# Background
Small factories and packing firms still stack cartons on pallets by hand. They want a collaborative palletizing robot: an arm that picks up cartons and stacks them beside people, complete with its controls. It is sold from a catalogue. The buyer's own staff move it, set it up and may later fit their own tool.

# Goals
- Handle cartons of up to 10 kg, at least 100 mm high and at least 320 mm long and wide.
- Reach 1300 mm with the tool pointing down.
- Fill pallets of up to 1219 × 1016 mm, long side against either long side of the machine, to 1400 mm above the floor.
- Stack four cartons a minute.
- Carry 12 kg at a tool face to ISO 9409-1-50-4-M6.
- Tell whether a pallet is in place, for Euro pallets (EN 13698) and 1219 mm pallets.
- Hold arm and carton still after an emergency stop or a loss of power.

# Constraints
- Volume: 200 a year.
- Floor space: 1700 × 650 mm at most, without arm and supply leads. Mass: 200 kg at most.
- A forklift lifts it from one end. Its tines are 120 mm wide, 50 mm thick and 1200 mm long, 360 mm apart between centres.
- Supply: one 230 V, 10 A socket, 2000 W at most, and air at 6 bar through 8 mm tube.
- Indoors, protected to IP32.
- Where parts close on each other at a height people can reach, 25 mm stays free for a finger (ISO 13854).
- The stop circuit meets PL d. Contact with people stays within ISO/TS 15066.
- The site may anchor it to a concrete floor.

The designer's answer:

# The far corner of the pallet sets the geometry
The hardest carton is the smallest one at the outer corner of a 1219 × 1016 pallet. I keep the base 580 wide, because every millimetre of half-width pushes that corner away. The carton's centre then lies 450 along and 1146 out from the column, 1231 in all.

The links are 636.1 and 557.9, and the wrist adds 106, which makes 1300. The wrist runs 156 to the side of J1, so the two links must cover 1115 level. Their 1194 leaves √(1194² − 1115²) = 427 up or down from the shoulder.

The cups' lips hang 213 below the wrist. They must work from 244 (a pallet of 144 and a carton of 100) to 1400, and I want 100 more to lift clear. That is a range of 1256, and a fixed arm covers 854.

A longer arm on a fixed post would need a reach of about 1386. The shoulder's load would grow from 262 to about 279 N m, even before the longer links add weight, which leaves nothing of the 280 its drive is rated for. So the arm stands on a lift. The shoulder must come down to 884 or lower; it sits at 845 on the lift's buffers and at 855 at the normal lower limit, with the arm's foot at 680 on the buffers. A stroke of 476 takes the lips to 1535 at that corner.

# A lift that folds into 518 mm
Between the column's bed (146) and the arm plate (664) there are 518. A single moving stage with 476 of travel would keep 42 of overlap, too little for two rows of 50 mm pads. Three nested square profiles of 166, 146 and 126, with walls of 7, share the travel. They are extruded 6063, sawn and drilled.

Thirty-two acetal pads guide them. Fully raised, the closest rows are 159 apart. The stretched arm's moment of 262 N m gives 262 / 0.159 / 2 = 824 N a pad, or 0.75 MPa on 46 × 24. The pads are faced to the measured gap, so nothing needs setting in service.

A two-stage telescopic ball screw gives 10 mm a turn. A 400 W servo motor of 1.27 N m drives it through a 3:1 belt: 2π × 3.81 / 0.010 × 0.85 = 2035 N, and I rate the lift at 1500. At 2700 rpm it moves 150 mm/s. Weight takes about 560 N and greased pads about 680 N. A belt can break, so a second brake of 4 N m sits on the spindle itself and holds 2500 N.

# Torque, joint by joint
The load is 12 kg, gripper included.

- **J1** carries no weight. Accelerating the load at 2.5 m/s² takes 12 × 2.5 × 1.3 = 39 N m, plus the arm's share, of 280 rated.
- **J2** holds 12 × 9.81 × 1.3 = 153 N m of load. With the arm's own weight I estimate 262 of 280 rated; the peak is 350.
- **J3** holds 78 N m of load, and about 114 of 120 in all.
- **J4 to J6** are rated at 39 N m. With the tool down, the load asks 12.5 of J4. With the tool turned level, the wrist's own weight leaves J5 about 37, which holds 12 kg up to 310 from its axis; the lips are at 213.

J2 and J3 have little left, so the controller limits a full load to 2.5 m/s².

A housed gearmotor beside each joint would leave the cables outside, to wind up over J1's ±270°. I use hollow strain wave gears of 100:1 in sizes 32, 25 and 17, with frameless motors round a hollow shaft. A crossed roller bearing in each gear carries the output. Three joint sizes serve six axes.

# Brakes that hold on little power
A friction brake strong enough for J2 needs a large coil that stays on. Here a sprung pin rises between the teeth of a star disc on the motor shaft. A 72 ohm coil holds it down on a fifth of 48 V: 9.6² / 72 = 1.3 W.

A pin stops the shaft dead, so the star sits in a slip clutch. At J2 that slips between 420 and 630 N m: 1.6 times the held load or more, and under the 841 that the gear bears in an emergency stop.

# Castings outside, turned cartridges inside
At 200 a year the shells, elbow, foot and both arm tubes are sand-cast in A356 and machined; the shells' and tubes' walls are 4. Dies for so many different castings would see too few shots. The precise fits lie in turned 6061 casings, which slide in from the output side.

Castings meet at spigots with retaining compound, a clocking pin and a ring of countersunk screws. A rubber band covers each ring. The six lids come in three sizes and are injection-moulded in PC-ABS.

# Eight cups within the smallest carton
The gripper's frame is 280 square, inside a 320 carton. Eight 50 mm cups sit on its diagonals, in two circuits of four. At 0.6 bar of vacuum, eight cups of 46 inside hold 8 × 1662 × 0.06 = 798 N. A 10 kg carton accelerated upward at 2.5 m/s² needs 123 N. One circuit feeds the inner four cups and the other the outer four, so either alone holds 399 N, centred. Circuits that each lay to one side of the carton would let it tip when one failed. The valves are bistable and keep their state when power goes.

# A deck for forks, pallets and cabinets
The deck is 6 mm S235 folded into a channel 1400 long, with two 8 mm ribs. The fork lanes are 142 wide and 108 high, 358 apart. The tines lift on cross tubes at ±400, and a 1200 tine still reaches 455 past the middle when the truck meets an anchor bracket.

Sensors stand 75 high and 1050 apart, opposite a Euro pallet's corner blocks. The cabinets are 2 mm steel sheet, laser-cut, folded and welded. The door's gap of 2.2 keeps out the 2.5 probe.

Standing free, the base's 140 kg give 140 × 9.81 × 0.269 = 369 N m about the feet, against about 144 N m from the stretched arm. A hard stop adds to that, so the cell runs only when anchored, with four M10 anchors.

# Cables and air
Supply and bus pass from board to board through bores of 14 and 8. The camera's pair runs unbroken. A chain takes cables and air up the column. Two 6 mm air tubes then run outside the arm in strapped conduit with slack loops, since the bores have no room for them.

# Building and servicing it
The deck is welded first. The column is built round its screw and bolted on, then come cabinets, door and arm. The arm goes together from the foot outward, each joint as a tested unit, and the gripper goes on last. Lids open every drive board. A hatch in the deck and windows in the ribs reach belt, roller and spindle brake.

# Check against the brief
- **Reach 1300; 12 kg at the flange, 10 kg in the cups:** reach met, 636.1 + 557.9 + 106. The loads aren't shown yet: with the tool down, J2 and J3 take about 95 % of rated torque by estimate. That margin is thin, so the arm's weight is to be worked out part by part, and the torque confirmed on the first arm. A load held level, far out from the tool face, needs a shorter reach.
- **Stack of 1400:** met by geometry, 1535 at the far corner. Paths over the near rows are to be tested.
- **Smallest carton:** met, frame 280 within 320; the lips reach down to 215 and need 244.
- **Four a minute:** to be tested. Two lift strokes of 3.2 s, four vertical moves of 0.7 s and 1 s of gripping make about 10.2 s of the 15, if J1 turns during the strokes.
- **Tool face and pallet sensing:** met. The face has four M6 on a 50 circle, a 63 boss and a 31.5 recess. The sensors, 525 from the middle, face Euro blocks that run from 455 to 600, and the solid ends of a 1219 pallet's stringers.
- **Holding after a stop:** met for the arm, once it has settled by up to one brake tooth: 360° / 6 / 100 = 0.6°, or 14 mm at J2's full reach. Caught in motion, it slips further first, by an angle still to be worked out. Missed for the carton, which holds only while air is present. A tank behind a check valve must feed the ejectors until staff have taken the carton off. If both together use 80 litres of free air a minute, which is a guess to be measured, a tank that falls from 6 bar to 4 needs 80 / 2 = 40 litres for each minute; that is too much for the power cabinet, so it must hang on a wall, in the air supply. Its size is still to be worked out, from the ejectors' measured use and the minutes that staff need.
- **Floor space:** met, about 1500 × 580 of 1700 × 650.
- **Mass:** to be confirmed by weighing; my estimate is 175 kg.
- **Forklift:** met from the power cabinet's end, once the floor anchors are undone. With that end's anchor bracket still on, the tines reach 455 − 408 = 47 past the far tubes; at ±450 the tubes would rest on only their last 13 mm. The stop button's lead lies between the ribs, since a tine would crush it in the lane.
- **Supply:** met for air by pressure and tube, 6 bar and 8 mm; the flow is to be measured. The 2000 W, or 8.7 A at a power factor of 1, are an estimate, to be measured. All outputs at once take 48 × 30 + 24 × 7 + 400 = 2008 W before losses, so the controller must cap the arm's power while the lift runs.
- **IP32:** missed as drawn. The 2.5 probe gets in from below, through the 50 cable ducts and the 11 slots beside the bed's tongue. These need closed grommets and a cover; then it is to be tested.
- **Finger gaps:** met round the shroud's rim, 26 or more. Met further in, where the arm plate stays 28 above the middle stage's collar on the buffers. These are 8 high, round steel pins that stand 6 proud of the bed and stop their squeeze; fully squeezed, they still leave 26. A middle profile 12 longer would leave 16 on the buffers. Met too at the cable chain, whose loop stays about 35 above the deck; two more links of 31 would bring it down to about 5. Between the arm's own links, and between arm and cabinets: missed, since only the controller's ranges keep them apart. Those ranges must be safety-rated to PL d and judge all axes and the lift together, since axes that each keep to their own range can still bring a link against a cabinet. Still to be worked out are the zones themselves and a second measure of the lift's height, which only its motor's encoder tells above the home switch.
- **PL d:** the safety controller is rated for it; the whole circuit is to be verified. The control box alone cuts the arm's 48 V, and no level is given for it: it must be a rated box, or the safety controller must cut that supply too.
- **ISO/TS 15066:** to be tested with the buyer's cartons. The allowed speed must be worked out first: J1's 120°/s is 2.7 m/s at full reach, and a slower arm may miss four a minute.

Three weak spots stay open. If the pads run dry, the lift needs about 1690 N, above its rating, so greasing is a service duty, at an interval I have yet to work out. The arm has no hard stops; its ranges are the controller's, and must be safety-rated as above. The air tubes have an estimated 910 of free length at J1 where the worst pose takes 840, which needs a trial, and longer tubes if they pull taut.

To the buyer: the model that follows lacks the air tank, the safety-rated ranges, and the closed grommets and cover for IP32. All of these protect people, so the robot can't be released until they are made.

design.py (build123d, millimetres) builds the pieces and their assembly, and ends with product, the parts list, where each made piece names the folder of its shop programs. Its other words: bodies: what moves as one, the first standing still; joins: how the copies of a body hold; joints: a tree, each at 0 in the pose drawn; stops: copies that meet at the end of a range; couples: gears, screws, belts and cables; followers: pushed along until they touch; springs: their two ends; cables: drawn only; order: each copy with the way it comes from, and how far; show: about six seconds of the product at work; bends: pressed aside as the other moves; yearly: how many are made in a year; spec: the ratings, loads, sizes and flows of such a product; drives: what moves each axis; tools: tool points with their payload; unit: two parts of one bought reducer or screw. Part 1 of 6:

FILE: design.py
"""Collaborative palletizer: a six-axis arm of 1300 reach with an eight-cup gripper, on a lifting column between two cabinets."""

from collections import defaultdict, namedtuple
from functools import cache
from math import asin, atan2, cos, degrees, pi, radians, sin, sqrt, tan
from types import SimpleNamespace as Sizes

from build123d import *


# ---------------------------------------------------------------- axes and pose
FOOT_Z = 680  # the arm's mounting face, column lowered
STROKE = 476
SHOULDER_HEIGHT, UPPER_LENGTH, FORE_LENGTH = 165.2, 636.1, 557.9
SHOULDER_OFFSET, ELBOW_OFFSET, WRIST_OFFSET, FLANGE_OFFSET = 181.8, 131.5, 106, 113.2
POSE = {"J1": 13.5, "J2": 34, "J3": 59, "J4": -3, "J5": 90, "J6": -8}
LIMIT = {"J1": 270, "J2": 180, "J3": 166, "J4": 180, "J5": 180, "J6": 270}
GEAR_RATIO = 100

# ---------------------------------------------------------------- standards
PITCH = {2.5: 0.45, 3: 0.5, 4: 0.7, 5: 0.8, 6: 1, 8: 1.25, 10: 1.5, 12: 1.75, 16: 2}
CLEAR = {2.5: 2.9, 3: 3.4, 4: 4.5, 5: 5.5, 6: 6.6, 8: 9, 10: 11}  # ISO 273
HEAD = {2.5: 4.5, 3: 5.5, 4: 7, 5: 8.5, 6: 10, 8: 13, 10: 16}  # ISO 4762
KEY = {2.5: 2, 3: 2.5, 4: 3, 5: 4, 6: 5, 8: 6, 10: 8}
SUNK_HEAD = 2.24  # ISO 10642, times the thread
SUNK_BELOW = 0.2  # countersunk heads lie this far under the surface
Bearing = namedtuple("Bearing", "code bore outside width split tight")  # tight: interference of its pressed ring, on the radius
B6005, B6805 = Bearing(6005, 25, 47, 12, 32, 0.003), Bearing(6805, 25, 37, 7, 28.8, 0.003)  # the motors' shafts are k5
B6803, B6202 = Bearing(6803, 17, 26, 5, 19.9, 0.003), Bearing(6202, 15, 35, 11, 21.4, 0.008)
H7 = 0.005  # a slip seat's clearance on the radius
Clip = namedtuple("Clip", "d groove t band lug")
CLIP_16, CLIP_24, CLIP_25 = Clip(16, 15.2, 1, 2.2, 3.7), Clip(24, 22.9, 1.2, 3, 4.4), Clip(25, 23.9, 1.2, 3, 4.4)  # DIN 471
CLIP_47, GROOVE_PLAY = Clip(47, 49.5, 1.75, 3.5, 5), 0.1  # DIN 472
LEAD = 0.5  # lead-in chamfer of pilots and seats
PLAY = 0.025  # a pilot's clearance on the radius; also the line of a bonded seat
MILLED_PLAY = 0.09  # a milled spigot's clearance on the radius
ALLOY, ALUMINIUM, EXTRUDED, SHAFT_STEEL = "aluminium A356", "aluminium 6061-T6", "aluminium 6063-T6", "alloy steel 42CrMo4"
MILD_STEEL, SHEET_STEEL, RUBBER, NYLON = "mild steel S235", "steel DC01", "rubber EPDM", "PA12"
LID_PLASTIC, FRAME_PLASTIC, ACETAL, BRONZE = "PC-ABS V0", "ABS", "acetal (POM)", "phosphor bronze"
WALL_DRAFT, BOSS_DRAFT = 1, 0.6  # of mouldings

CUT, KEEP = Mode.SUBTRACT, Mode.INTERSECT
FLIP = Rot(180, 0, 0)
ALONG_X, FRONT = Rot(0, 90, 0), Rot(90, 0, 0)  # turn z to +x, and to -y
STANDING = (Align.CENTER, Align.CENTER, Align.MIN)


# ---------------------------------------------------------------- features
def polar(r, angle, z=0):
    return Vector(r * cos(radians(angle)), r * sin(radians(angle)), z)


def spaced(count, first=0):
    return [first + 360 * k / count for k in range(count)]


def circle_of(r, z, angles):
    """Places on a bolt circle, facing up."""
    return [Pos(polar(r, a, z)) for a in angles]


def round_of(r, z, angles):
    """Places round a cylinder, facing out."""
    return [Rot(0, 0, a) * Pos(r, 0, z) * ALONG_X for a in angles]


def corners_of(x, y, z):
    return [Pos(i * x, k * y, z) for i in (-1, 1) for k in (-1, 1)]


def chamfered(points):
    """A closed outline in which each corner (u, v, c) is broken by c."""
    out = []
    for before, corner, after in zip([points[-1], *points], points, [*points[1:], points[0]]):
        here = Vector(corner[:2])
        ends = [here + (Vector(p[:2]) - here).normalized() * corner[2] for p in (before, after)] if len(corner) > 2 else [here]
        out += [(round(p.X, 4), round(p.Y, 4)) for p in ends]
    return out


def outline(points, plane=Plane.XY):
    return plane * Face(Wire.make_polygon(chamfered(points)))


def section(points):
    """Half section (r, z) of a round piece."""
    return outline(points, Plane.XZ)


def ring(r0, r1, z0, z1):
    return section([(r0, z0), (r1, z0), (r1, z1), (r0, z1)])


def rod(d, z0, z1, at=Pos(), mode=Mode.ADD):
    with Locations(at * Pos(0, 0, z0)):
        Cylinder(d / 2, z1 - z0, align=STANDING, mode=mode)


def taper(d, z0, z1, draft, at=Pos(), mode=Mode.ADD):
    """A rod of diameter d at z = 0, which narrows upward by its draft."""
    with Locations(at * Pos(0, 0, z0)):
        Cone(*(d / 2 - z * tan(radians(draft)) for z in (z0, z1)), z1 - z0, align=STANDING, mode=mode)


def pad(w, h, z0, z1, at=Pos(), r=0, mode=Mode.ADD, draft=0):
    """A rectangle with corner radius r, extruded from z0 to z1."""
    with BuildSketch() as shape:
        RectangleRounded(w, h, r) if r else Rectangle(w, h)
    extrude(at * Pos(0, 0, z0) * shape.sketch, z1 - z0, taper=draft, mode=mode)


def hexagon(flats, z0, z1, at=Pos(), mode=Mode.ADD):
    with BuildSketch() as shape:
        RegularPolygon(flats / 2, 6, major_radius=False)
    extrude(at * Pos(0, 0, z0) * shape.sketch, z1 - z0, mode=mode)


# A hole's place has its z pointing out of the metal, as its screw has. depth is that of the full diameter.
Bore = namedtuple("Bore", "at d depth tap thread pitch sink ream", defaults=(0, 0, 0, 0, False))
POINT = 0.3  # length of a drill's point, times its diameter


def plain(places, d, depth, sink=0):
    return [Bore(at, d, depth, sink=sink) for at in places]


def sunk(places, m, depth):
    return plain(places, CLEAR[m], depth, SUNK_HEAD * m + 2 * SUNK_BELOW)


def tapped(places, m, thread, pitch=0):
    pitch = pitch or PITCH[m]
    return [Bore(at, round(m - pitch, 2), thread + 1.6 * pitch, m, thread, pitch) for at in places]


def tapped_through(places, m, wall, pitch=0):
    return tapped(places, m, wall + 2.2 * (pitch or PITCH[m]), pitch)


def reamed(places, d, depth):
    return [Bore(at, d, depth, ream=True) for at in places]


def drill(holes):
    tools = []
    for h in holes:
        r = h.d / 2
        mouth = [(h.tap / 2, 1), (h.tap / 2, -h.thread), (r, -h.thread)] if h.tap else [(r, 1)]
        mouth = [(h.sink / 2 + 1, 1), (mouth[0][0], mouth[0][0] - h.sink / 2), *mouth[1:]] if h.sink else mouth
        tools.append(h.at * Solid.revolve(section([(0, 1), *mouth, (r, -h.depth), (0, -h.depth - POINT * h.d)]), 360, Axis.Z))
    add(tools, mode=CUT)


def turned(profile, holes=()):
    with BuildPart() as part:
        revolve(section(profile))
        if holes:
            drill(holes)
    return part.part


def shifted(places, z):
    return [at * Pos(0, 0, z) for at in places]


def flipped(places):
    return [at * FLIP for at in places]


# ---------------------------------------------------------------- standard parts
def cap_screw(m, length):
    with BuildPart() as screw:
        revolve(section([(0, -length), (m / 2, -length, m / 10), (m / 2, 0), (HEAD[m] / 2, 0), (HEAD[m] / 2, m, m / 10), (0, m)]))
        hexagon(KEY[m], m / 2, m, mode=CUT)
    return screw.part


def sunk_screw(m, length):
    head = SUNK_HEAD * m / 2
    with BuildPart() as screw:
        revolve(section([(0, -length), (m / 2, -length, m / 10), (m / 2, m / 2 - head), (head, 0), (0, 0)]))
        hexagon(0.63 * m, -0.45 * m, 0, mode=CUT)
    return screw.part


def button_screw(m, length):
    with BuildPart() as screw:
        rod(1.9 * m, 0, 0.55 * m)
        fillet(screw.edges().sort_by(Axis.Z)[-1], 0.45 * m)
        rod(m, -length, 0)
        hexagon(0.63 * m, 0.2 * m, m, mode=CUT)
    return screw.part


def set_screw(m, length):
    with BuildPart() as screw:
        revolve(section([(0, -length), (m / 2, -length, m / 20), (m / 2, 0), (0, 0)]))
        hexagon(m / 2, -length / 2, 0, mode=CUT)
    return screw.part


def circlip(c):
    """On a shaft or in a bore, with its gap toward +x."""
    r, out = c.groove / 2, 1 if c.groove < c.d else -1
    eye = r + out * (c.lug / 2 - 0.3)
    with BuildPart() as clip:
        with BuildSketch():
            Circle(max(r, r + out * c.band))
            Circle(min(r, r + out * c.band), mode=CUT)
            with Locations(*(polar(eye, side * degrees((c.lug / 2 + 1) / eye)) for side in (-1, 1))):
                Circle(c.lug / 2 + 0.3)
                Circle(c.lug / 5, mode=CUT)
            Circle(r, mode=CUT if out > 0 else KEEP)
            Rectangle(c.d, 2, align=(Align.MIN, Align.CENTER), mode=CUT)
        extrude(amount=c.t)
    return clip.part


def dowel(d, length):
    with BuildPart() as pin:
        revolve(section([(0, 0), (d / 2, 0, d / 10), (d / 2, length, d / 10), (0, length)]))
    return pin.part


def sleeve(bore, outside, length):
    with BuildPart() as part:
        revolve(ring(bore / 2, outside / 2, 0, length))
    return part.part


def ball_track(b, gap):
    r, mid = b.split / 2 + gap, b.width / 2
    return [(r, 0), (r, mid - 0.7), (r - 0.7, mid), (r, mid + 0.7), (r, b.width)]


def inner_ring(b):
    return turned([(b.bore / 2, b.width, 0.3), (b.bore / 2, 0, 0.3), *ball_track(b, 0)])


def outer_ring(b):
    return turned([(b.outside / 2, b.width, 0.3), (b.outside / 2, 0, 0.3), *ball_track(b, 0.03)])


CLINCH_HOLE = 5.4


def make_clinch_nut():
    with BuildPart() as nut:
        revolve(section([(2, -0.9), (CLINCH_HOLE / 2, -0.9), (CLINCH_HOLE / 2, 0), (3.95, 0), (3.95, 2), (2, 2)]))
    return nut.part


def standoff(length):
    with BuildPart() as post:
        hexagon(5.5, 0, length)
        rod(3, -4, 0)
        rod(3, length - 6, length, mode=CUT)
    return post.part


# ---------------------------------------------------------------- the arm's seams
# A spigot enters a neck up to a collar. A pin in a notch clocks it, a ring of countersunk screws holds it, and a rubber band covers both.
Seam = namedtuple("Seam", "neck spigot width band screw length count")
SHOULDER_SEAM, ELBOW_SEAM, WRIST_SEAM = Seam(72, 67, 11, 1.5, 4, 12, 12), Seam(57, 52, 11, 1.5, 4, 12, 8), Seam(42.5, 38.5, 8, 1.2, 3, 10, 6)
# The tubes' spigots are also bedded in retaining compound, which carries the peak moments at under 3 MPa.
UPPER_ROOT, UPPER_TIP = Seam(66, 61, 11, 1, 4, 12, 16), Seam(54, 49, 11, 1, 4, 12, 8)
FORE_ROOT, FORE_TIP = Seam(43, 38, 11, 1, 4, 12, 12), Seam(41, 37, 8, 1, 3, 10, 6)
COLLAR, RUNNING_GAP = 2, 0.5  # from a neck's face to the next drum; of that, the gap that turns
SEAM_PIN, NOTCH = (3, 8), 3.1
SEAM_PIN_HOLE = 2.98  # of an undersize dowel reamer: the hole runs through, so the m6 pin is a press fit


def seam_bore(s):
    """Inside radius of the spigot, just past the screws' tips."""
    return s.neck - s.length - 0.5


def seam_screws(s, r):
    """Places round a seam, whose face is z = 0 with the neck below it."""
    return round_of(r, -s.width / 2 - 0.4, spaced(s.count, 180 / s.count))


def seam_pin(s, r):
    return round_of(r, -s.width / 2, [0])


def neck_holes(s, at):
    return sunk([at * p for p in seam_screws(s, s.neck)], s.screw, s.neck - s.spigot + 1)


def spigot_holes(s, at):
    wall = s.spigot - seam_bore(s)
    return tapped_through([at * p for p in seam_screws(s, s.spigot)], s.screw, wall) + reamed([at * p for p in seam_pin(s, s.spigot)], SEAM_PIN_HOLE, wall + 1.5)


def socket_depth(s):
    return s.width + 0.5


def notch_depth(s):
    return s.width / 2 + 2


def cut_socket(s, at):
    """The machined bore of a neck, with its notch and screw holes."""
    revolve(at * section([(0, 0), (s.spigot + LEAD, 0), (s.spigot, -LEAD), (s.spigot, -socket_depth(s)), (0, -socket_depth(s))]), Axis.Z.located(at), mode=CUT)
    pad(12, NOTCH, -notch_depth(s), 1, at * Pos(s.neck - 2, 0), mode=CUT)
    drill(neck_holes(s, at))


BAND_LAP, BAND_STRETCH = 0.5, 0.01  # a band runs this far past the screws' heads; it is drawn free, this share smaller than its neck


def seam_band(s):
    return sleeve(2 * s.neck * (1 - BAND_STRETCH), 2 * (s.neck + s.band), s.width + BAND_LAP)


# ---------------------------------------------------------------- joint modules, in three sizes
# z runs from the drum's mouth to its lid
SHOULDER = Sizes(
    name="Shoulder", seam=SHOULDER_SEAM, r=74, axis=87, top=180, rim=(148, 13), skirt=(157, 9), crown=11, badge=53,
    lid_r=65.5, lid_angles=spaced(4, 45), seal=(62.5, 8), web=9, out_r=31, out_screw=(8, 20, 8), out_pilot=18,
    size=32, gear_r=69, gear_z=(11, 27, 30, 40, 54), race_r=48, body_r=62, cup_r=41, gear_pilot=45, bolt_r=62.5, bolt=(6, 40, 10),
    flange=6, ledge=12, ledge_r=57, casing_r=54, bearing=B6005, stator=(95, 58, 30, 7), rotor_seat=32, plate_screw=20,
    lead=3, lead_hole=8, lead_out=48, spring_t=0.7, spring_h=1, rated=280, peak=350, speed=120)
ELBOW = Sizes(
    name="Elbow", seam=ELBOW_SEAM, r=59, axis=70, top=139, rim=(115, 13), skirt=(122, 9), crown=7, badge=43,
    lid_r=50.5, lid_angles=spaced(4, 45), seal=(47.5, 7), web=8, out_r=24, out_screw=(6, 16, 8), out_pilot=15,
    size=25, gear_r=53.5, gear_z=(9, 21, 23, 30, 40), race_r=33, body_r=43, cup_r=31.5, gear_pilot=33.5, bolt_r=48, bolt=(5, 30, 8),
    flange=5, ledge=10, ledge_r=43, casing_r=41.5, bearing=B6805, stator=(70, 43, 22, 5), rotor_seat=28, plate_screw=16,
    lead=1.8, lead_hole=5, lead_out=44, spring_t=0.6, spring_h=0.8, rated=120, peak=160, speed=180)
WRIST = Sizes(
    name="Wrist", seam=WRIST_SEAM, r=44, axis=50, top=110, rim=(82.5, 19), skirt=(89, 14.5), crown=7, badge=32,
    lid_r=36, lid_angles=spaced(3, 60), seal=(35, 5), web=6, out_r=16, out_screw=(5, 12, 6), out_pilot=10,
    size=17, gear_r=39.5, gear_z=(7, 15, 15, 22, 29), race_r=23.5, body_r=31.5, cup_r=21.5, gear_pilot=24, bolt_r=35.5, bolt=(4, 25, 6),
    flange=4, ledge=8, ledge_r=31.5, casing_r=31, bearing=B6803, stator=(50, 30, 14, 3.5), rotor_seat=19.5, plate_screw=12,
    lead=1.8, lead_hole=5, lead_out=32.5, spring_t=0.4, spring_h=0.55, rated=39, peak=54, speed=180)

# Brake, encoders and drive board: one set for shoulder and elbow, one for the wrist
LARGE = Sizes(name="Large", tube=(14, 16), bush=(18, 10), shaft_bore=17, shaft_end=24, flat=11, clip=CLIP_24, disc_r=28, clutch_r=19, rings=(12, 13, 16),
              board_r=42, board_hole=16, post_r=37, lead_r=31, wire=3.6, socket=(20, 10, 9), pin=3, motor_pin=2, tube_socket=24, neck_socket=29)
SMALL = Sizes(name="Small", tube=(8, 10), bush=(12, 8), shaft_bore=11, shaft_end=16, flat=7.2, clip=CLIP_16, disc_r=19, clutch_r=13, rings=(9, 11, 14.5),
              board_r=31, board_hole=11, post_r=27, lead_r=21.5, wire=2.2, socket=(12, 8, 7), pin=1.5, motor_pin=1.1, tube_socket=17, neck_socket=20)
SHOULDER.kit, ELBOW.kit, WRIST.kit = LARGE, LARGE, SMALL
SHELL_WALL, LID_WALL, TONGUE_INSET = 4, 2.6, 0.8
GASKET = Sizes(width=3.4, free=2.5, fitted=2, trim=1, proud=0.4)  # its foot is squeezed by a fifth under the lid's tongue
BOSS_D, BOSS_LENGTH, SPOT_FACE, COLUMN_D, COLUMN_FLOOR = 8.4, 11, 10, 8, 3
PILOT = 2  # length of the pilots on gear and end plate
BRAKE_ANGLE, LEAD_ANGLE, POST_ANGLES, PLATE_ANGLES = 150, 50, spaced(3, 90), spaced(4, 15)
BRAKE = Sizes(stem=5, head=8, head_h=3, spring=4, gap=0.5, disc=2, lining=1, washer=1.5, shim=0.5, teeth=6, bridge=11, coil=12, coil_h=19, posts=(3.5, 11),
              stem_in=8.5, stroke=3, plunger=2.5, play=0.05)
BOARD_POST, BOARD_T = 25, 1.6
READER_T, READER_GAP = 0.95, 0.75  # the optical reader under the board works across 0.5 to 1, at up to 60000 lines a second
RING_TOP = BOARD_POST - READER_T - READER_GAP  # above the end plate
RING = Sizes(hub=3, height=5, lip=0.5, screw_angle=250)  # the code disc's seat on the shaft; the output ring
TUBE_PRESS = 0.02  # on the radius

for j in (SHOULDER, ELBOW, WRIST):
    j.bore = j.r - SHELL_WALL
    j.seat = j.gear_z[4] + j.flange  # the ledge that the cartridge is screwed to
    j.front_bearing = j.gear_z[4] + PILOT + 1.5
    j.floor = j.front_bearing + j.bearing.width
    j.stack = j.floor + 1 + j.stator[3]  # where the stator's iron begins
    j.rear_bearing = j.stack + j.stator[2] + j.stator[3] + 0.5
    j.casing_end = j.rear_bearing + PILOT
    j.plate = j.rear_bearing + j.bearing.width + 4
    j.plate_r = (j.stator[0] / 2 + j.casing_r) / 2
    j.disc = j.plate + BRAKE.spring + BRAKE.head_h + BRAKE.gap
    j.washers = (j.disc - BRAKE.lining - BRAKE.washer, j.disc + BRAKE.disc + BRAKE.lining)
    j.clutch = (j.washers[0] - j.spring_h - BRAKE.shim, j.washers[1] + BRAKE.washer)  # between its circlips
    j.code_disc = j.clutch[1] + j.kit.clip.t
    j.shaft_top = j.code_disc + RING.hub
    j.board = j.plate + BOARD_POST
    j.dish = j.gear_z[0] - j.web
    j.tube = (j.dish + 2, j.plate + RING_TOP - RING.lip)

# A shell is a drum with a neck at its side: the neck's seam, the distance of its face, and how far its blend runs along the drum.
Housing = namedtuple("Housing", "joint seam face reach")
TURRET = Housing(SHOULDER, SHOULDER_SEAM, SHOULDER_OFFSET - SHOULDER.axis - COLLAR, 76.5)
ARM_ROOT = Housing(SHOULDER, UPPER_ROOT, 93, 76)
ARM_HEAD = Housing(ELBOW, UPPER_TIP, 88, 57.5)
FORE_HEAD = Housing(WRIST, FORE_TIP, 62, 46)
WRIST_TEE = Housing(WRIST, WRIST_SEAM, WRIST_OFFSET - WRIST.axis - COLLAR, 46)
BLEND_FULLNESS = 2.7
STOCK = 1.5  # cast bores are this much under size, and stay so behind a socket


def neck_of(h):
    """The face of a shell's neck, z pointing out."""
    return Pos(h.face, 0, h.joint.axis) * ALONG_X


def slant(height_and_angle, lift=0):
    """The plane of a lid's seam, highest at the neck."""
    height, angle = height_and_angle
    return Plane(Pos(0, 0, height + lift) * Rot(0, -angle, 0))


@cache
def blend(drum, z, x, neck, reach):
    """The saddle that flows from a neck at x into a drum about Z."""
    drum -= 0.25
    side, rails = drum - 0.5, []
    flare = 0.6 * (side - neck) / x
    for a in spaced(40):
        s, c = sin(radians(a)), -cos(radians(a))
        full = (abs(s) ** BLEND_FULLNESS + abs(c) ** BLEND_FULLNESS) ** (-1 / BLEND_FULLNESS)
        start, way = Vector(x, neck * s, z + neck * c), Vector(-1, flare * s, flare * c)
        normal = Vector(sqrt(drum**2 - (side * s * full) ** 2), side * s * full)
        end = normal + Vector(0, 0, z + reach * c * full)
        rails.append((start, start + way * ((end - start).dot(normal) / way.dot(normal)), end))
    loop = lambda points: Wire([Edge.make_spline(points, periodic=True, parameters=list(range(len(points) + 1)))])
    wires = [loop([p * (1 - t) ** 2 + q * 2 * t * (1 - t) + r * t * t for p, q, r in rails]) for t in (0, 0.17, 0.33, 0.5, 0.67, 0.83, 1)]
    heart = loop([Vector(0, 0.8 * r.Y, z + 0.8 * (r.Z - z)) for _, _, r in rails])
    faces = [*Shell.make_loft(wires).faces(), *Shell.make_loft([wires[-1], heart], ruled=True).faces(), Face(wires[0]), Face(heart)]
    return Solid(Shell(faces)).fix()


def lid_bosses(j):
    return [Pos(p.X, p.Y, round(j.rim[0] + p.X * tan(radians(j.rim[1])) - 4)) for p in (polar(j.lid_r, a) for a in j.lid_angles)]


def gear_bolts(j, z):
    return flipped(circle_of(j.bolt_r, z, spaced(j.bolt[2], 180 / j.bolt[2])))


def shell_skin(h, stock=0):
    j, root = h.joint, h.face - h.seam.width
    saddle = blend(j.r, j.axis, root, h.seam.neck - 0.2, h.reach)
    with BuildPart() as skin:
        rod(2 * j.r, -stock, j.top, Rot(0, 0, 180))
        add(saddle)
        rod(2 * h.seam.neck, -h.seam.width - BAND_LAP, stock, neck_of(h))
        split(bisect_by=slant(j.rim, stock), keep=Keep.BOTTOM)
    return skin.part


def shell_room(h, stock=0, past=1):
    """The hollow of a shell, round its ledge and lid bosses; with stock, its sand core."""
    j, root = h.joint, h.face - h.seam.width
    saddle = blend(j.bore, j.axis, root, h.seam.spigot - STOCK - 0.2, h.reach - SHELL_WALL)
    with BuildPart() as room:
        rod(2 * j.bore, j.seat, j.top + past, Rot(0, 0, 180))
        rod(2 * (j.bore - stock), -past, j.seat, Rot(0, 0, 180))
        add(saddle)
        rod(2 * (h.seam.spigot - STOCK), -h.seam.width - 0.3, past, neck_of(h))
        revolve(ring(j.ledge_r - stock, j.bore + 2, j.seat - STOCK, j.seat + j.ledge), mode=CUT)
        if not stock:
            rod(2 * j.bore, j.seat - STOCK - 1, j.seat, Rot(0, 0, 180))
        for at, angle in zip(lid_bosses(j), j.lid_angles):
            pad(3 * BOSS_D, BOSS_D, -BOSS_LENGTH, 2, at * Rot(0, 0, angle) * Pos(BOSS_D, 0), BOSS_D / 2 - 0.1, CUT)
    return room.part


def shell_holes(h):
    j = h.joint
    return tapped_through(gear_bolts(j, j.seat), j.bolt[0], j.ledge) + tapped(lid_bosses(j), 3, 8)


def shell(h):
    skin, room = shell_skin(h), shell_room(h)
    with BuildPart() as part:
        add(skin)
        add(room, mode=CUT)
        revolve(section([(0, -1), (h.joint.bore + LEAD + 1, -1), (h.joint.bore - 1, LEAD + 1), (0, LEAD + 1)]), mode=CUT)
        cut_socket(h.seam, neck_of(h))
        for at in lid_bosses(h.joint):
            rod(SPOT_FACE, 0, 15, at, CUT)
        drill(shell_holes(h))
    return part.part


def lid_skin(j):
    """A crowned cap with a raised disc."""
    with BuildPart() as skin:
        taper(2 * j.r, j.axis - j.skirt[0], j.top - 1 - j.skirt[0], WALL_DRAFT, Pos(0, 0, j.skirt[0]))
        fillet(skin.edges().sort_by(Axis.Z)[-1], j.crown)
        revolve(section([(0, j.top - 2), (j.badge, j.top - 2), (j.badge, j.top, 0.8), (0, j.top)]))
    return skin.part


def lid_tongue(j):
    """It reaches down behind the gasket's trim, and ends parallel to the shell's rim."""
    with BuildPart() as tongue:
        taper(2 * (j.r - TONGUE_INSET), j.axis - j.skirt[0], j.top - j.skirt[0], -BOSS_DRAFT, Pos(0, 0, j.skirt[0]))
        split(bisect_by=slant(j.rim, GASKET.fitted), keep=Keep.TOP)
    return tongue.part


def lid_room(j):
    """All that lies under the slanted skirt and inside it, but for the tongue and the columns that stand on the shell's bosses."""
    tongue = lid_tongue(j)
    with BuildPart() as room:
        pad(3 * j.r, 3 * j.r, j.axis - 1, j.top + j.r)
        split(bisect_by=slant(j.skirt), keep=Keep.BOTTOM)
        add(tongue, mode=CUT)
        taper(2 * (j.r - LID_WALL), j.axis - j.skirt[0], j.top - 1 - LID_WALL - j.skirt[0], WALL_DRAFT, Pos(0, 0, j.skirt[0]))
        fillet(room.edges().filter_by(GeomType.CIRCLE).sort_by(Axis.Z)[-1], j.crown - LID_WALL)
        for at in lid_bosses(j):
            taper(COLUMN_D, 0, j.top - at.position.Z, -BOSS_DRAFT, at, CUT)
    return room.part


def lid_wells(j):
    """The screws lie deep in the columns."""
    with BuildPart() as wells:
        for at in lid_bosses(j):
            taper(HEAD[3] + 0.3, COLUMN_FLOOR, j.top + 1 - at.position.Z, -BOSS_DRAFT, at)
            rod(CLEAR[3], 0, COLUMN_FLOOR, at)
    return wells.part


def lid(j):
    skin, room, wells = lid_skin(j), lid_room(j), lid_wells(j)
    with BuildPart() as cap:
        add(skin)
        add(room, mode=CUT)
        add(wells, mode=CUT)
    return cap.part


def lid_gasket(j):
    """A flat foot, and a trim that fills the wedge between rim and skirt."""
    outside = j.r + GASKET.proud
    with BuildPart() as gasket:
        revolve(ring(j.r - GASKET.width, outside, j.axis, j.top))
        split(bisect_by=slant(j.rim, GASKET.free), keep=Keep.BOTTOM)
        revolve(ring(outside - GASKET.trim, outside, j.axis, j.top))
        split(bisect_by=slant(j.rim), keep=Keep.TOP)
        split(bisect_by=slant(j.skirt), keep=Keep.BOTTOM)
    return gasket.part


def output_screws(j, z):
    return flipped(circle_of(j.out_r, z, spaced(j.out_screw[2])))


def output_flange_profile(j):
    s, face, inside = j.seam, j.gear_z[0], seam_bore(j.seam)
    end, bore, seat = -COLLAR - s.width, sum(j.kit.tube) / 4, j.kit.tube[1] / 2
    return [(inside, end), (s.spigot - PLAY, end, LEAD), (s.spigot - PLAY, -COLLAR), (s.neck + s.band, -COLLAR), (s.neck + s.band, -RUNNING_GAP),
            (j.seal[0], -RUNNING_GAP), (j.seal[0], face, 1), (j.out_pilot - PLAY, face), (j.out_pilot - PLAY, face + 4, LEAD), (seat, face + 4, LEAD),
            (seat, j.tube[0]), (bore, j.tube[0]), (bore, j.dish, LEAD), (inside - j.dish - 3, j.dish), (inside, -3)]


def output_flange_holes(j):
    return spigot_holes(j.seam, Pos(0, 0, -COLLAR)) + plain(output_screws(j, j.dish), CLEAR[j.out_screw[0]], j.web + 1)


def output_flange(j):
    return turned(output_flange_profile(j), output_flange_holes(j))


def tube_lands(j):
    """(d, from, to): the foot is pressed into the output flange, and the far end, which is f7 once anodised, runs in a bush in the rotor shaft."""
    d, foot = j.kit.tube[1], j.web + 2
    return (d + 2 * TUBE_PRESS, 0, foot), (d - 2 * PLAY, foot, j.tube[1] - j.tube[0])


def cable_tube(j):
    with BuildPart() as tube:
        for land in tube_lands(j):
            rod(*land)
        rod(j.kit.tube[0], 0, j.top, mode=CUT)
    return tube.part


def tube_bush(kit):
    """ISO 3547, with its least bore after pressing in."""
    bore, outside, length = kit.tube[1] / 2, kit.bush[0] / 2 + TUBE_PRESS, kit.bush[1]
    return turned([(bore, 0, 0.3), (outside, 0, 0.3), (outside, length), (bore, length)])


BUSH_SQUEEZE = 0.05  # a rubber bush is this share larger than its hole


def flanged_bush(bore, hole, length):
    """Pressed into a hole whose mouth is z = 0."""
    r = hole / 2 * (1 + BUSH_SQUEEZE)
    return turned([(bore / 2, -length), (r, -length), (r, 0), (r + 1.2, 0), (r + 1.2, 1, 0.4), (bore / 2, 1)])


def cable_grommet(kit):
    return flanged_bush(kit.tube[0], sum(kit.tube) / 2, 1.8)


def lead_bush(hole):
    return flanged_bush(hole - 0.9, hole, 9)


def motor_casing_profile(j):
    front, stator, seat = j.gear_z[4], j.stator[0] / 2, j.bearing.outside / 2 + H7
    return [(j.gear_pilot, front, LEAD), (j.gear_r, front, LEAD), (j.gear_r, j.seat, LEAD), (j.ledge_r - 0.1, j.seat), (j.ledge_r - 0.1, j.seat + 6),
            (j.casing_r, j.seat + 9), (j.casing_r, j.casing_end, LEAD), (stator, j.casing_end, LEAD), (stator, j.stack), (stator - 1, j.stack),
            (stator - 1, j.floor), (seat, j.floor, LEAD), (seat, j.front_bearing), (seat - 1.5, j.front_bearing),
            (seat - 1.5, front + PILOT + 0.2), (j.gear_pilot, front + PILOT + 0.2)]


def motor_casing_holes(j):
    return plain(gear_bolts(j, j.gear_z[4]), CLEAR[j.bolt[0]], j.flange + 1) + tapped(circle_of(j.plate_r, j.casing_end, PLATE_ANGLES), 3, 8)


def motor_casing(j):
    return turned(motor_casing_profile(j), motor_casing_holes(j))


WAVE_WASHER = 0.6  # fitted height of the rear bearing's preload spring


def brake_place(kit):
    return Rot(0, 0, BRAKE_ANGLE) * Pos(kit.disc_r + 2, 0)


def brake_posts():
    return [Pos(BRAKE.posts[0], side * BRAKE.posts[1]) for side in (-1, 1)]


def end_plate_profile(j):
    pilot, seat, back = j.stator[0] / 2 - PLAY, j.bearing.outside / 2 + H7, j.rear_bearing + j.bearing.width + WAVE_WASHER
    return [(seat, j.rear_bearing, LEAD), (pilot, j.rear_bearing, LEAD), (pilot, j.casing_end), (j.casing_r, j.casing_end), (j.casing_r, j.plate, LEAD),
            (seat - 2, j.plate), (seat - 2, back), (seat, back)]


def end_plate_holes(j):
    brake, through = Pos(0, 0, j.plate) * brake_place(j.kit), j.plate - j.rear_bearing + 1.5
    return (plain(circle_of(j.plate_r, j.plate, PLATE_ANGLES), CLEAR[3], through) + tapped(circle_of(j.kit.post_r, j.plate, POST_ANGLES), 3, 4.5)
            + plain(circle_of(j.kit.lead_r, j.plate, [LEAD_ANGLE]), j.lead_hole, through)
            + reamed([brake], BRAKE.stem, through) + tapped([brake * p for p in brake_posts()], 2.5, 4.7))


def end_plate(j):
    return turned(end_plate_profile(j), end_plate_holes(j))


def shaft_flats(j):
    """Where the flats that drive the wave generator and the brake's washers begin and end."""
    return (j.gear_z[3], j.gear_z[4] + 1), (j.clutch[0] - 0.5, j.shaft_top)


def shaft_grooves(j):
    (low, high), t = j.clutch, j.kit.clip.t
    return (low - t, low + GROOVE_PLAY), (high - GROOVE_PLAY, high + t)


def rotor_shaft_profile(j, grind=0):
    (front, cam), back, (bush, depth) = shaft_flats(j)[0], j.shaft_top, j.kit.bush
    bore, end, seat, rotor = j.kit.shaft_bore / 2, j.kit.shaft_end / 2 - PLAY, j.bearing.bore / 2 + j.bearing.tight + grind, j.rotor_seat / 2 - PLAY
    return [(bore, front), (end, front, 0.3), (end, cam), (seat, cam, 0.3), (seat, j.floor), (rotor, j.floor), (rotor, j.stack - 2), (rotor + 1, j.stack - 2),
            (rotor + 1, j.stack), (rotor, j.stack), (rotor, j.rear_bearing, 0.3), (seat, j.rear_bearing), (seat, j.plate, 0.3), (end, j.plate), (end, back, 0.3),
            (bush / 2, back, 0.3), (bush / 2, back - depth), (bore, back - depth)]


def rotor_shaft(j):
    with BuildPart() as shaft:
        revolve(section(rotor_shaft_profile(j)))
        for z0, z1 in shaft_grooves(j):
            revolve(ring(j.kit.clip.groove / 2, j.kit.shaft_end, z0, z1), mode=CUT)
        for z0, z1 in shaft_flats(j):
            pad(10, 30, z0, z1, Pos(j.kit.flat + 5, 0), mode=CUT)
    return shaft.part


# The brake's ground star is loose on the shaft, between dry linings on two keyed washers; both sealed bearings lie between it and the gear's grease.
# A disc spring presses them with 445, 205 and 92 N. It is shimmed to the flat top of its curve, and still gives 423, 186 and 77 N after 0.2 of wear.
# At a friction of 0.3 to 0.45 the joints slip at 420 to 630, 195 to 290 and 60 to 90 N m, which is tried on each motor:
# 1.6 times the greatest weight that they hold, or more, and under the 841, 369 and 143 N m that the gears bear in an emergency stop.
def brake_disc(kit):
    """The pin's head rises between the star's teeth."""
    with BuildPart() as disc:
        with BuildSketch():
            Circle(kit.clutch_r + 1)
            with PolarLocations(kit.disc_r - 4, BRAKE.teeth):
                Rectangle(12, 5)
            Circle(kit.disc_r, mode=KEEP)
            Circle(kit.shaft_end / 2 + 0.1, mode=CUT)
        extrude(amount=BRAKE.disc)
    return disc.part


def brake_washer(kit):
    with BuildPart() as washer:
        with BuildSketch():
            Circle(kit.clutch_r)
            Circle(kit.shaft_end / 2 + 0.1, mode=CUT)
            with Locations((kit.flat + 1.1, 0)):
                Rectangle(2, kit.shaft_end * 0.6)
        extrude(amount=BRAKE.washer)
    return washer.part


def brake_lining(kit):
    return sleeve(kit.shaft_end + 0.2, 2 * kit.clutch_r, BRAKE.lining)


def brake_shim(kit):
    return sleeve(kit.shaft_end + 0.1, kit.shaft_end + 6, BRAKE.shim)


def disc_spring(j):
    """At its fitted height, with its bore on the shim and its rim under the washer."""
    inside, outside, h, t = j.kit.shaft_end / 2 + 0.2, j.kit.clutch_r, j.spring_h, j.spring_t
    return turned([(inside, 0), (inside + 0.5, 0), (outside, h - t), (outside, h), (outside - 0.5, h), (inside, t)])


BRAKE_SPRING = Sizes(wire=0.4, outer=6.6, coils=4, free=9.5)  # 0.7 N with the brake set, 15 times the weight of pin and plunger; 1.5 N released


def brake_pin_profile(grind=0):
    stem, top = BRAKE.stem / 2 - BRAKE.play + grind, BRAKE.spring + BRAKE.head_h
    return [(0, -BRAKE.stem_in), (stem, -BRAKE.stem_in, 0.3 + grind), (stem, BRAKE.spring), (BRAKE.head / 2, BRAKE.spring), (BRAKE.head / 2, top), (0, top)]


def make_brake_pin():
    return turned(brake_pin_profile())


def make_brake_spring():
    return sleeve(BRAKE_SPRING.outer - 2 * BRAKE_SPRING.wire, BRAKE_SPRING.outer, BRAKE.spring)


def make_brake_solenoid():
    """Its 12 V coil gets the full 48 V for 0.1 s, and pushes 3 N across the open gap while the motor eases the star off the pin. A fifth of that voltage then holds it."""
    with BuildPart() as solenoid:
        rod(BRAKE.coil, BRAKE.bridge, BRAKE.bridge + BRAKE.coil_h)
        rod(BRAKE.plunger + 0.1, BRAKE.bridge, BRAKE.bridge + BRAKE.coil_h, mode=CUT)
        rod(5.1, BRAKE.bridge + 3, BRAKE.bridge + 8 + BRAKE.stroke, mode=CUT)
        pad(4, 2 * BRAKE.posts[1], BRAKE.bridge - 0.5, BRAKE.bridge + 1, Pos(BRAKE.posts[0], 0))
        for at in brake_posts():
            rod(5.5, 0, BRAKE.bridge + 1, at)
            rod(CLEAR[2.5], 0, BRAKE.bridge + 1, at, CUT)
    return solenoid.part


def make_brake_plunger():
    """Drawn with power on: it holds the pin down, under the disc. Pressing its top frees the joint by hand."""
    with BuildPart() as plunger:
        rod(BRAKE.plunger, BRAKE.spring + BRAKE.head_h, BRAKE.bridge + BRAKE.coil_h + 2)
        rod(5, BRAKE.bridge + 3, BRAKE.bridge + 8)
    return plunger.part


def raceway(j, gap):
    """The vee of the crossed rollers."""
    mid, r = (j.gear_z[0] + j.gear_z[1]) / 2, j.race_r + gap
    vee = (j.gear_z[1] - j.gear_z[0]) / 3
    return [(r, mid - vee), (r + vee, mid), (r, mid + vee)]


def cross_roller_outer(j):
    face, _, flange, back, _ = j.gear_z
    profile = [(j.race_r + 0.05, face + 1), *raceway(j, 0.05), (j.race_r + 0.05, back), (j.gear_r, back), (j.gear_r, flange, LEAD), (j.body_r, flange), (j.body_r, face + 1, LEAD)]
    with BuildPart() as outer:
        revolve(section(profile))
        for at in gear_bolts(j, flange):
            rod(HEAD[j.bolt[0]] + 0.6, 0, flange, at, CUT)
        drill(plain(gear_bolts(j, flange), CLEAR[j.bolt[0]], back - flange))
    return outer.part


def cross_roller_threads(j):
    return tapped(output_screws(j, j.gear_z[0]), j.out_screw[0], j.gear_z[1] - j.gear_z[0])


def cross_roller_inner(j):
    face, back = j.gear_z[:2]
    return turned([(j.out_pilot, face, LEAD), (j.race_r, face), *raceway(j, 0), (j.race_r, back), (j.out_pilot, back)], cross_roller_threads(j))


def circular_spline(j):
    front, back = j.gear_z[3:]
    profile = [(j.cup_r + 0.1, front), (j.gear_r, front), (j.gear_r, back), (j.gear_pilot - PLAY, back), (j.gear_pilot - PLAY, back + PILOT, LEAD), (j.cup_r + 0.1, back + PILOT)]
    return turned(profile, plain(gear_bolts(j, front), CLEAR[j.bolt[0]], back - front))


def flexspline(j):
    _, foot, _, teeth, end = j.gear_z
    return turned([(j.out_pilot, foot), (j.cup_r - 0.5, foot, 1), (j.cup_r - 0.5, teeth), (j.cup_r, teeth), (j.cup_r, end), (j.cup_r - 1.2, end),
                   (j.cup_r - 1.2, foot + 1.2), (j.out_pilot + 4, foot + 1.2), (j.out_pilot + 4, foot + 3), (j.out_pilot, foot + 3)])


def wave_generator(j):
    (front, back), bore, rim = shaft_flats(j)[0], j.kit.shaft_end / 2, j.cup_r - 1.3
    with BuildPart() as cam:
        revolve(section([(bore, front), (rim, front, LEAD), (rim, back - 1), (bore + 3, back - 1), (bore + 3, back), (bore, back)]))
        pad(2, j.kit.shaft_end * 0.55, front, back, Pos(j.kit.flat + 1 + PLAY, 0))
    return cam.part


def stator(j):
    outside, bore, iron, winding = j.stator
    r0, r1 = bore / 2, outside / 2 - PLAY
    return turned([(r0 + 1, -winding, 1), (r1 - 1.5, -winding, 1), (r1 - 1.5, 0), (r1, 0), (r1, iron), (r1 - 1.5, iron), (r1 - 1.5, iron + winding, 1),
                   (r0 + 1, iron + winding, 1), (r0 + 1, iron), (r0, iron), (r0, 0), (r0 + 1, 0)])


def rotor(j):
    return sleeve(j.rotor_seat, j.stator[1] - 1, j.stator[2])


def wave_washer(j):
    return sleeve(j.bearing.outside - 4.5, j.bearing.outside - 0.5, WAVE_WASHER)


def lip_seal(j):
    r, width = j.seal
    return turned([(j.bore, 0), (j.bore, width, LEAD), (j.bore - 1.5, width), (j.bore - 1.5, 1.2), (r + 1.8, 1.2), (r + 1.3, width - 0.5), (r - 0.15, width - 1), (r + 0.8, 0)])


def motor_encoder_ring(kit):
    """A cup whose rim is the optical code disc. The output ring's key goes through one of the two holes in its wall."""
    _, inside, outside = kit.rings
    top = RING_TOP - BRAKE.spring - BRAKE.head_h - BRAKE.gap - BRAKE.disc - BRAKE.lining - BRAKE.washer - kit.clip.t
    return turned([(kit.shaft_end / 2, 0), (outside - 2, 0), (outside, 2), (outside, top), (inside, top), (inside, RING.hub), (kit.shaft_end / 2, RING.hub)],
                  plain(round_of(outside, top - RING.height / 2, spaced(2, RING.screw_angle)), 2, outside - inside + 0.5))


def ring_screw(r):
    return round_of(r, RING.height / 2, [RING.screw_angle])


def output_ring_threads(kit):
    wall = kit.rings[0] - kit.tube[1] / 2 + 0.3
    return [hole._replace(depth=wall + 0.1) for hole in tapped(ring_screw(kit.rings[0]), 3, wall)]


def output_encoder_ring(kit):
    """The joint's only magnet ring. It tells which of its 100 turns the motor is on; the code disc gives the angle within it."""
    bore, seat, under = kit.tube[0] / 2, kit.tube[1] / 2, RING.height - RING.lip
    return turned([(seat, 0, 0.3), (kit.rings[0], 0), (kit.rings[0], RING.height), (bore, RING.height, 0.3), (bore, under), (seat, under)], output_ring_threads(kit))


def drive_board(kit):
    with BuildPart() as board:
        rod(2 * kit.board_r, 0, BOARD_T)
        rod(kit.board_hole, 0, BOARD_T, mode=CUT)
        pad(30, BRAKE.coil + 2, 0, BOARD_T, brake_place(kit) * Pos(8, 0), 5, CUT)
        for at in circle_of(kit.post_r, 0, POST_ANGLES):
            rod(3.2, 0, BOARD_T, at, CUT)
        pin_holes(board_sockets(kit).values())
    return board.part


# A socket on a board: its place, (width, depth, height), and the number and hole size of its pins. Its leads enter from its +x.
Socket = namedtuple("Socket", "at size ways hole")
BRAKE_SOCKET, MOTOR_PLUG, PLUG_OVER_WIRE = (6, 5, 5), 3, 1.2


def motor_socket_size(kit):
    return kit.socket[0] * 0.8, 4, 7


def board_sockets(kit):
    """At J3 the harness goes on from the large board's fused wrist socket."""
    top = Pos(0, 0, BOARD_T)
    sockets = {"neck": Socket(top * Pos(kit.neck_socket, 0), kit.socket, 4, kit.pin),
               "tube": Socket(top * Rot(0, 0, 90) * Pos(-kit.tube_socket, 0), kit.socket, 4, kit.pin),
               "motor": Socket(top * Rot(0, 0, LEAD_ANGLE) * Pos(kit.lead_r, 0), motor_socket_size(kit), 3, kit.motor_pin),
               "brake": Socket(top * brake_place(kit) * Pos(-1, -14) * Rot(0, 0, 90), BRAKE_SOCKET, 2, 0.8)}
    return sockets | ({"wrist": Socket(top * Pos(-kit.tube_socket, 0), SMALL.socket, 4, SMALL.pin)} if kit is LARGE else {})


def pins_of(socket, width, count):
    return [socket * Pos(0, (k + 0.5) * width / count - width / 2) for k in range(count)]


def pin_holes(sockets):
    for s in sockets:
        for at in pins_of(s.at, s.size[0], s.ways) if s.hole > 1 else ():
            rod(s.hole, -BOARD_T, 0, at, CUT)


def connector(width, depth, height, plug=0):
    """A keyed header with its latched plug, or with three slim ones that pass a bore one by one."""
    with BuildPart() as part:
        pad(depth, width, 0, height - 1)
        pad(depth * 0.8, width / 3, height - 1, height)
        if plug:
            pad(depth / 2, width, 0, height, Pos(depth / 2, 0), mode=CUT)
            for at in pins_of(Pos(0, 0, (height - 1) / 2), width, 3):
                rod(plug, 0, depth / 2, at * ALONG_X)
    return part.part


def harness_socket(kit):
    return connector(*kit.socket, kit.wire + PLUG_OVER_WIRE)


def motor_socket(kit):
    return connector(*motor_socket_size(kit), MOTOR_PLUG)


def make_brake_socket():
    return connector(*BRAKE_SOCKET)


# ---------------------------------------------------------------- links
# The elbow is a ball that turns the corner from the J3 flange (z = 0) to the forearm (+x).
BEND = Sizes(z=ELBOW_OFFSET - ELBOW.axis - COLLAR, r=ELBOW_SEAM.neck, face=95, flow=[(10, 54.5), (35, 51), (60, 46)])
BEND_MOUTH, BEND_NECK = FLIP, Pos(BEND.face, 0, BEND.z) * ALONG_X


def elbow_body(wall=0, past=0):
    """The elbow's skin, or with a wall its hollow."""
    r, root = BEND.r - wall, BEND.face - FORE_ROOT.width - BAND_LAP - wall
    mouth, neck = (ELBOW_SEAM.spigot - STOCK, FORE_ROOT.spigot - STOCK) if wall else (r, FORE_ROOT.neck)
    with BuildPart() as body:
        with BuildSketch(Plane.XZ.rotated((0, 0, 180))):
            with BuildLine():
                Polyline((0, BEND.z + r), (0, -past), (mouth, -past), (mouth, 14), (r, 22), (r, BEND.z))
                CenterArc((0, BEND.z), r, 0, 90)
            make_face()
        revolve()
        with BuildSketch(Plane.XZ.shift_origin((0, 0, BEND.z))):
            with BuildLine():
                flow = Spline(*[(x, wall - y) for x, y in BEND.flow], (root, -neck))
                Polyline(flow @ 1, (BEND.face + past, -neck), (BEND.face + past, 0), (BEND.flow[0][0], 0), flow @ 0)
            make_face()
        revolve(axis=Axis((0, 0, BEND.z), (1, 0, 0)))
    return body.part


def make_elbow_bend():
    skin, room = elbow_body(), elbow_body(SHELL_WALL, 1)
    with BuildPart() as elbow:
        add(skin)
        add(room, mode=CUT)
        cut_socket(ELBOW_SEAM, BEND_MOUTH)
        cut_socket(FORE_ROOT, BEND_NECK)
    return elbow.part


# A waisted tube between two necks: its seams, its length between their faces, and (z, r) along its waist.
Link = namedtuple("Link", "root tip length waist")
UPPER_TUBE = Link(UPPER_ROOT, UPPER_TIP, UPPER_LENGTH - ARM_ROOT.face - ARM_HEAD.face, [(50, 58.5), (110, 52), (200, 46.5), (290, 46), (380, 48.5)])
FORE_TUBE = Link(FORE_ROOT, FORE_TIP, FORE_LENGTH - BEND.face - FORE_HEAD.face, [(60, 39.5), (140, 37.5), (220, 37.5), (310, 39.5)])


def waist_of(link, wall=0):
    ends = [(0, link.root.neck + link.root.band), (link.length, link.tip.neck + link.tip.band)]
    return Edge.make_spline([Vector(r - wall, z) for z, r in (ends[0], *link.waist, ends[1])])


def link_body(link, curve, root_r, tip_r, past=0):
    """A solid of revolution: the curve, and a spigot at each end."""
    low, high, a, b = -link.root.width - past, link.length + link.tip.width + past, curve @ 0, curve @ 1
    with BuildPart() as body:
        with BuildSketch(Plane.XZ):
            with BuildLine():
                add(curve)
                Polyline(b, (tip_r, (2 * link.length + b.Y) / 3), (tip_r, high), (0, high), (0, low), (root_r, low), (root_r, a.Y / 3), a)
            make_face()
        revolve()
    return body.part


def link_skin(link, stock=-MILLED_PLAY, past=0):
    return link_body(link, waist_of(link), link.root.spigot + stock, link.tip.spigot + stock, past)


def link_room(link, past=1):
    return link_body(link, waist_of(link, SHELL_WALL).trim(0.04, 0.96), seam_bore(link.root), seam_bore(link.tip), past)


def link_ends(link):
    """The faces of the necks that the two spigots enter."""
    return (link.root, Pos()), (link.tip, Pos(0, 0, link.length) * FLIP)


def link_holes(link):
    return [hole for seam, at in link_ends(link) for hole in spigot_holes(seam, at)]


def link_tube(link):
    skin, room = link_skin(link), link_room(link)
    with BuildPart() as tube:
        add(skin)
        add(room, mode=CUT)
        drill(link_holes(link))
    return tube.part


# ---------------------------------------------------------------- the arm's foot
FOOT = Sizes(r=95, rim=18, top=SHOULDER_HEIGHT - SHOULDER.axis - COLLAR, bore=62, bolt_r=84, seat=20, scallop=(99, 48), boss=(98, 48, 54), gland_z=32, pin_r=80,
             wall=7, sole=(72, 13))
FOOT_BOLTS, FOOT_PINS = circle_of(FOOT.bolt_r, 0, spaced(4, 45)), circle_of(FOOT.pin_r, 0, (90, 270))
FOOT_SCALLOPS = circle_of(FOOT.scallop[0], FOOT.seat, spaced(4, 45))
FOOT_GLAND = Pos(-FOOT.boss[0], 0, FOOT.gland_z) * Rot(0, -90, 0)
FOOT_HOLES = (plain(shifted(FOOT_BOLTS, FOOT.seat), CLEAR[10], FOOT.seat + 1) + reamed(flipped(FOOT_PINS), 6, 8)
              + tapped_through([FOOT_GLAND], 16, 10, 1.5))


def foot_blank(stock=0):
    """The flared foot and its cable boss."""
    neck, (reach, width, height) = FOOT.top - SHOULDER_SEAM.width - BAND_LAP, FOOT.boss
    with BuildPart() as foot:
        with BuildSketch(Plane.XY.offset(-stock)):
            with Locations((15.2 - reach, 0)):
                RectangleRounded(36, width + 4, 6)
        extrude(amount=height + stock, taper=2)
        fillet(foot.edges().group_by(Axis.Z)[-1], 3)
        revolve(section([(0, -stock), (FOOT.r + 0.6, -stock), (FOOT.r, FOOT.rim), (SHOULDER.r, neck), (SHOULDER_SEAM.neck + stock / 2, neck),
                         (SHOULDER_SEAM.neck + stock / 3, FOOT.top + stock), (0, FOOT.top + stock)]))
    return foot.part

def foot_room(past=1):
    """The foot's hollow, round the seats of its bolts"""
    (opening, sole), wide, neck = FOOT.sole, FOOT.r - FOOT.wall, FOOT.top - SHOULDER_SEAM.width - FOOT.wall
    with BuildPart() as room:
        revolve(section([(0, -past), (opening, -past), (opening, sole), (wide, sole, 2), (wide, FOOT.rim), (SHOULDER.bore - 2, neck), (FOOT.bore, neck + 2), (FOOT.bore, FOOT.top + past), (0, FOOT.top + past)]))
        pad(28, FOOT.boss[1] - 2 * FOOT.wall, -40, -10, FOOT_GLAND, 5)
        for at in FOOT_SCALLOPS:
            rod(FOOT.scallop[1] + 10, -FOOT.seat - past, FOOT.top, at, CUT)
    return room.part


def make_arm_foot():
    blank, room = foot_blank(), foot_room()
    with BuildPart() as foot:
        add(blank)
        add(room, mode=CUT)
        pad(80, 80, 0, 10, FOOT_GLAND, mode=CUT)
        for at in FOOT_SCALLOPS:
            rod(FOOT.scallop[1], 0, FOOT.top, at, CUT)
        cut_socket(SHOULDER_SEAM, Pos(0, 0, FOOT.top))
        drill(FOOT_HOLES)
    return foot.part


def make_arm_connector():
    return turned([(0, -8), (8, -8), (8, 0), (13, 0), (13, 12, 1), (10, 12), (8, 26), (0, 26)])


# ---------------------------------------------------------------- end module and camera; z = 0 is the tool flange's face
ISO9409 = Sizes(circle_r=25, recess=31.5, boss=63, screw=6, pin=6)  # ISO 9409-1-50-4-M6
MODULE = Sizes(r=44, top=FLANGE_OFFSET - WRIST.axis - COLLAR, bottom=13, floor=21, bore=36, pilot=37, light=4, posts=10, post_r=28, board_r=33, port_z=40, way=20)
MODULE_SCREWS, MODULE_POSTS = circle_of(ISO9409.circle_r, 0, spaced(4, 22.5)), circle_of(MODULE.post_r, MODULE.floor, spaced(3, 68))
MODULE_SOCKETS, MODULE_BUTTONS = round_of(MODULE.r, MODULE.port_z, (255, 285)), round_of(MODULE.r, MODULE.port_z, (213, 150, 100))
TOOL_SCREWS, TOOL_PIN = flipped(circle_of(ISO9409.circle_r, 0, spaced(4, 45))), Pos(ISO9409.circle_r, 0)
CAMERA = Sizes(x=77, depth=52, width=60, top=54, bottom=-38, corner=14, wall=2.5, saddle=(24, 50, 4))
CAMERA_SCREWS, CAMERA_PORT = round_of(MODULE.r, MODULE.port_z - 3, (-52, 52)), round_of(MODULE.r, MODULE.port_z, [0])
CAMERA_POSTS = [Pos(CAMERA.x, side * (CAMERA.width / 2 - 6), CAMERA.bottom) * FLIP for side in (-1, 1)]
LED_ANGLES = (35, 125, 232, 335)
LIGHT_PIPES = [Rot(0, 0, a) * Pos(41.3, 0, MODULE.bottom) * Rot(0, 144, 0) for a in LED_ANGLES]  # from the board's lamps to the ring
FLANGE_TOP = MODULE.bottom + PILOT
# The flange seats on metal only. The light ring stands clear of it, and an O-ring, squeezed by a fifth, holds it up to its pipes
LIGHT_RING = Sizes(bore=MODULE.pilot + 0.3, clear=0.2, cord=1.5, rebate=(39, 1.2))
LIGHT_RING_PROFILE = [(LIGHT_RING.rebate[0], LIGHT_RING.clear), (MODULE.r, LIGHT_RING.clear), (MODULE.r, MODULE.light), (LIGHT_RING.bore, MODULE.light),
                      (LIGHT_RING.bore, LIGHT_RING.rebate[1]), LIGHT_RING.rebate]
END_MODULE_PROFILE = [(MODULE.pilot, MODULE.bottom, LEAD), (MODULE.r, MODULE.bottom, LEAD), (MODULE.r, MODULE.top - WRIST_SEAM.width - BAND_LAP),
                      (WRIST_SEAM.neck, MODULE.top - WRIST_SEAM.width - BAND_LAP), (WRIST_SEAM.neck, MODULE.top), (WRIST_SEAM.spigot, MODULE.top, LEAD),
                      (WRIST_SEAM.spigot, MODULE.top - socket_depth(WRIST_SEAM)), (MODULE.bore, MODULE.top - socket_depth(WRIST_SEAM)),
                      (MODULE.bore, MODULE.floor), (12, MODULE.floor), (12, FLANGE_TOP), (MODULE.pilot, FLANGE_TOP)]
END_MODULE_HOLES = (plain(shifted(LIGHT_PIPES, 1.5), 3, 17) + plain(shifted(MODULE_SCREWS, MODULE.floor), CLEAR[5], 7) + tapped_through(MODULE_POSTS, 3, MODULE.floor - FLANGE_TOP) + plain(CAMERA_PORT, SHOULDER.lead_hole, 10)
                    + tapped_through(MODULE_SOCKETS + MODULE_BUTTONS, 8, MODULE.r - MODULE.bore, 1) + tapped_through(CAMERA_SCREWS, 4, MODULE.r - MODULE.bore))
TOOL_FLANGE_PROFILE = [(ISO9409.recess / 2, 0, LEAD), (ISO9409.boss / 2, 0, LEAD), (ISO9409.boss / 2, 6), (MODULE.r, 6, 1), (MODULE.r, MODULE.bottom - MODULE.light),
                       (MODULE.pilot - PLAY, MODULE.bottom - MODULE.light), (MODULE.pilot - PLAY, FLANGE_TOP, LEAD), (MODULE.way / 2, FLANGE_TOP), (MODULE.way / 2, 6), (ISO9409.recess / 2, 6)]
TOOL_FLANGE_HOLES = (tapped_through(TOOL_SCREWS, ISO9409.screw, FLANGE_TOP) + reamed([TOOL_PIN * FLIP], ISO9409.pin, 8)
                     + tapped(shifted(MODULE_SCREWS, FLANGE_TOP), 5, 11.3))
SIGNAL_SOCKET, PAIR_SOCKET, IO_SOCKET_R = (9, 4, 4), (4, 4, 4), 21  # their plugs pass the ports' holes lengthwise


def port_socket(port, size, ways):
    return Socket(Rot(0, 0, degrees(atan2(port.position.Y, port.position.X))) * Pos(IO_SOCKET_R, 0, BOARD_T), size, ways, 0.6)


IO_HARNESS, IO_VIDEO = Socket(Pos(-18, 0, BOARD_T), SMALL.socket, 4, SMALL.pin), Socket(Pos(13, 0, BOARD_T) * Rot(0, 0, 180), PAIR_SOCKET, 2, 0.6)
IO_SIGNALS = [port_socket(port, SIGNAL_SOCKET, 6) for port in MODULE_SOCKETS + CAMERA_PORT]
IO_BUTTONS = [port_socket(port, PAIR_SOCKET, 2) for port in MODULE_BUTTONS]
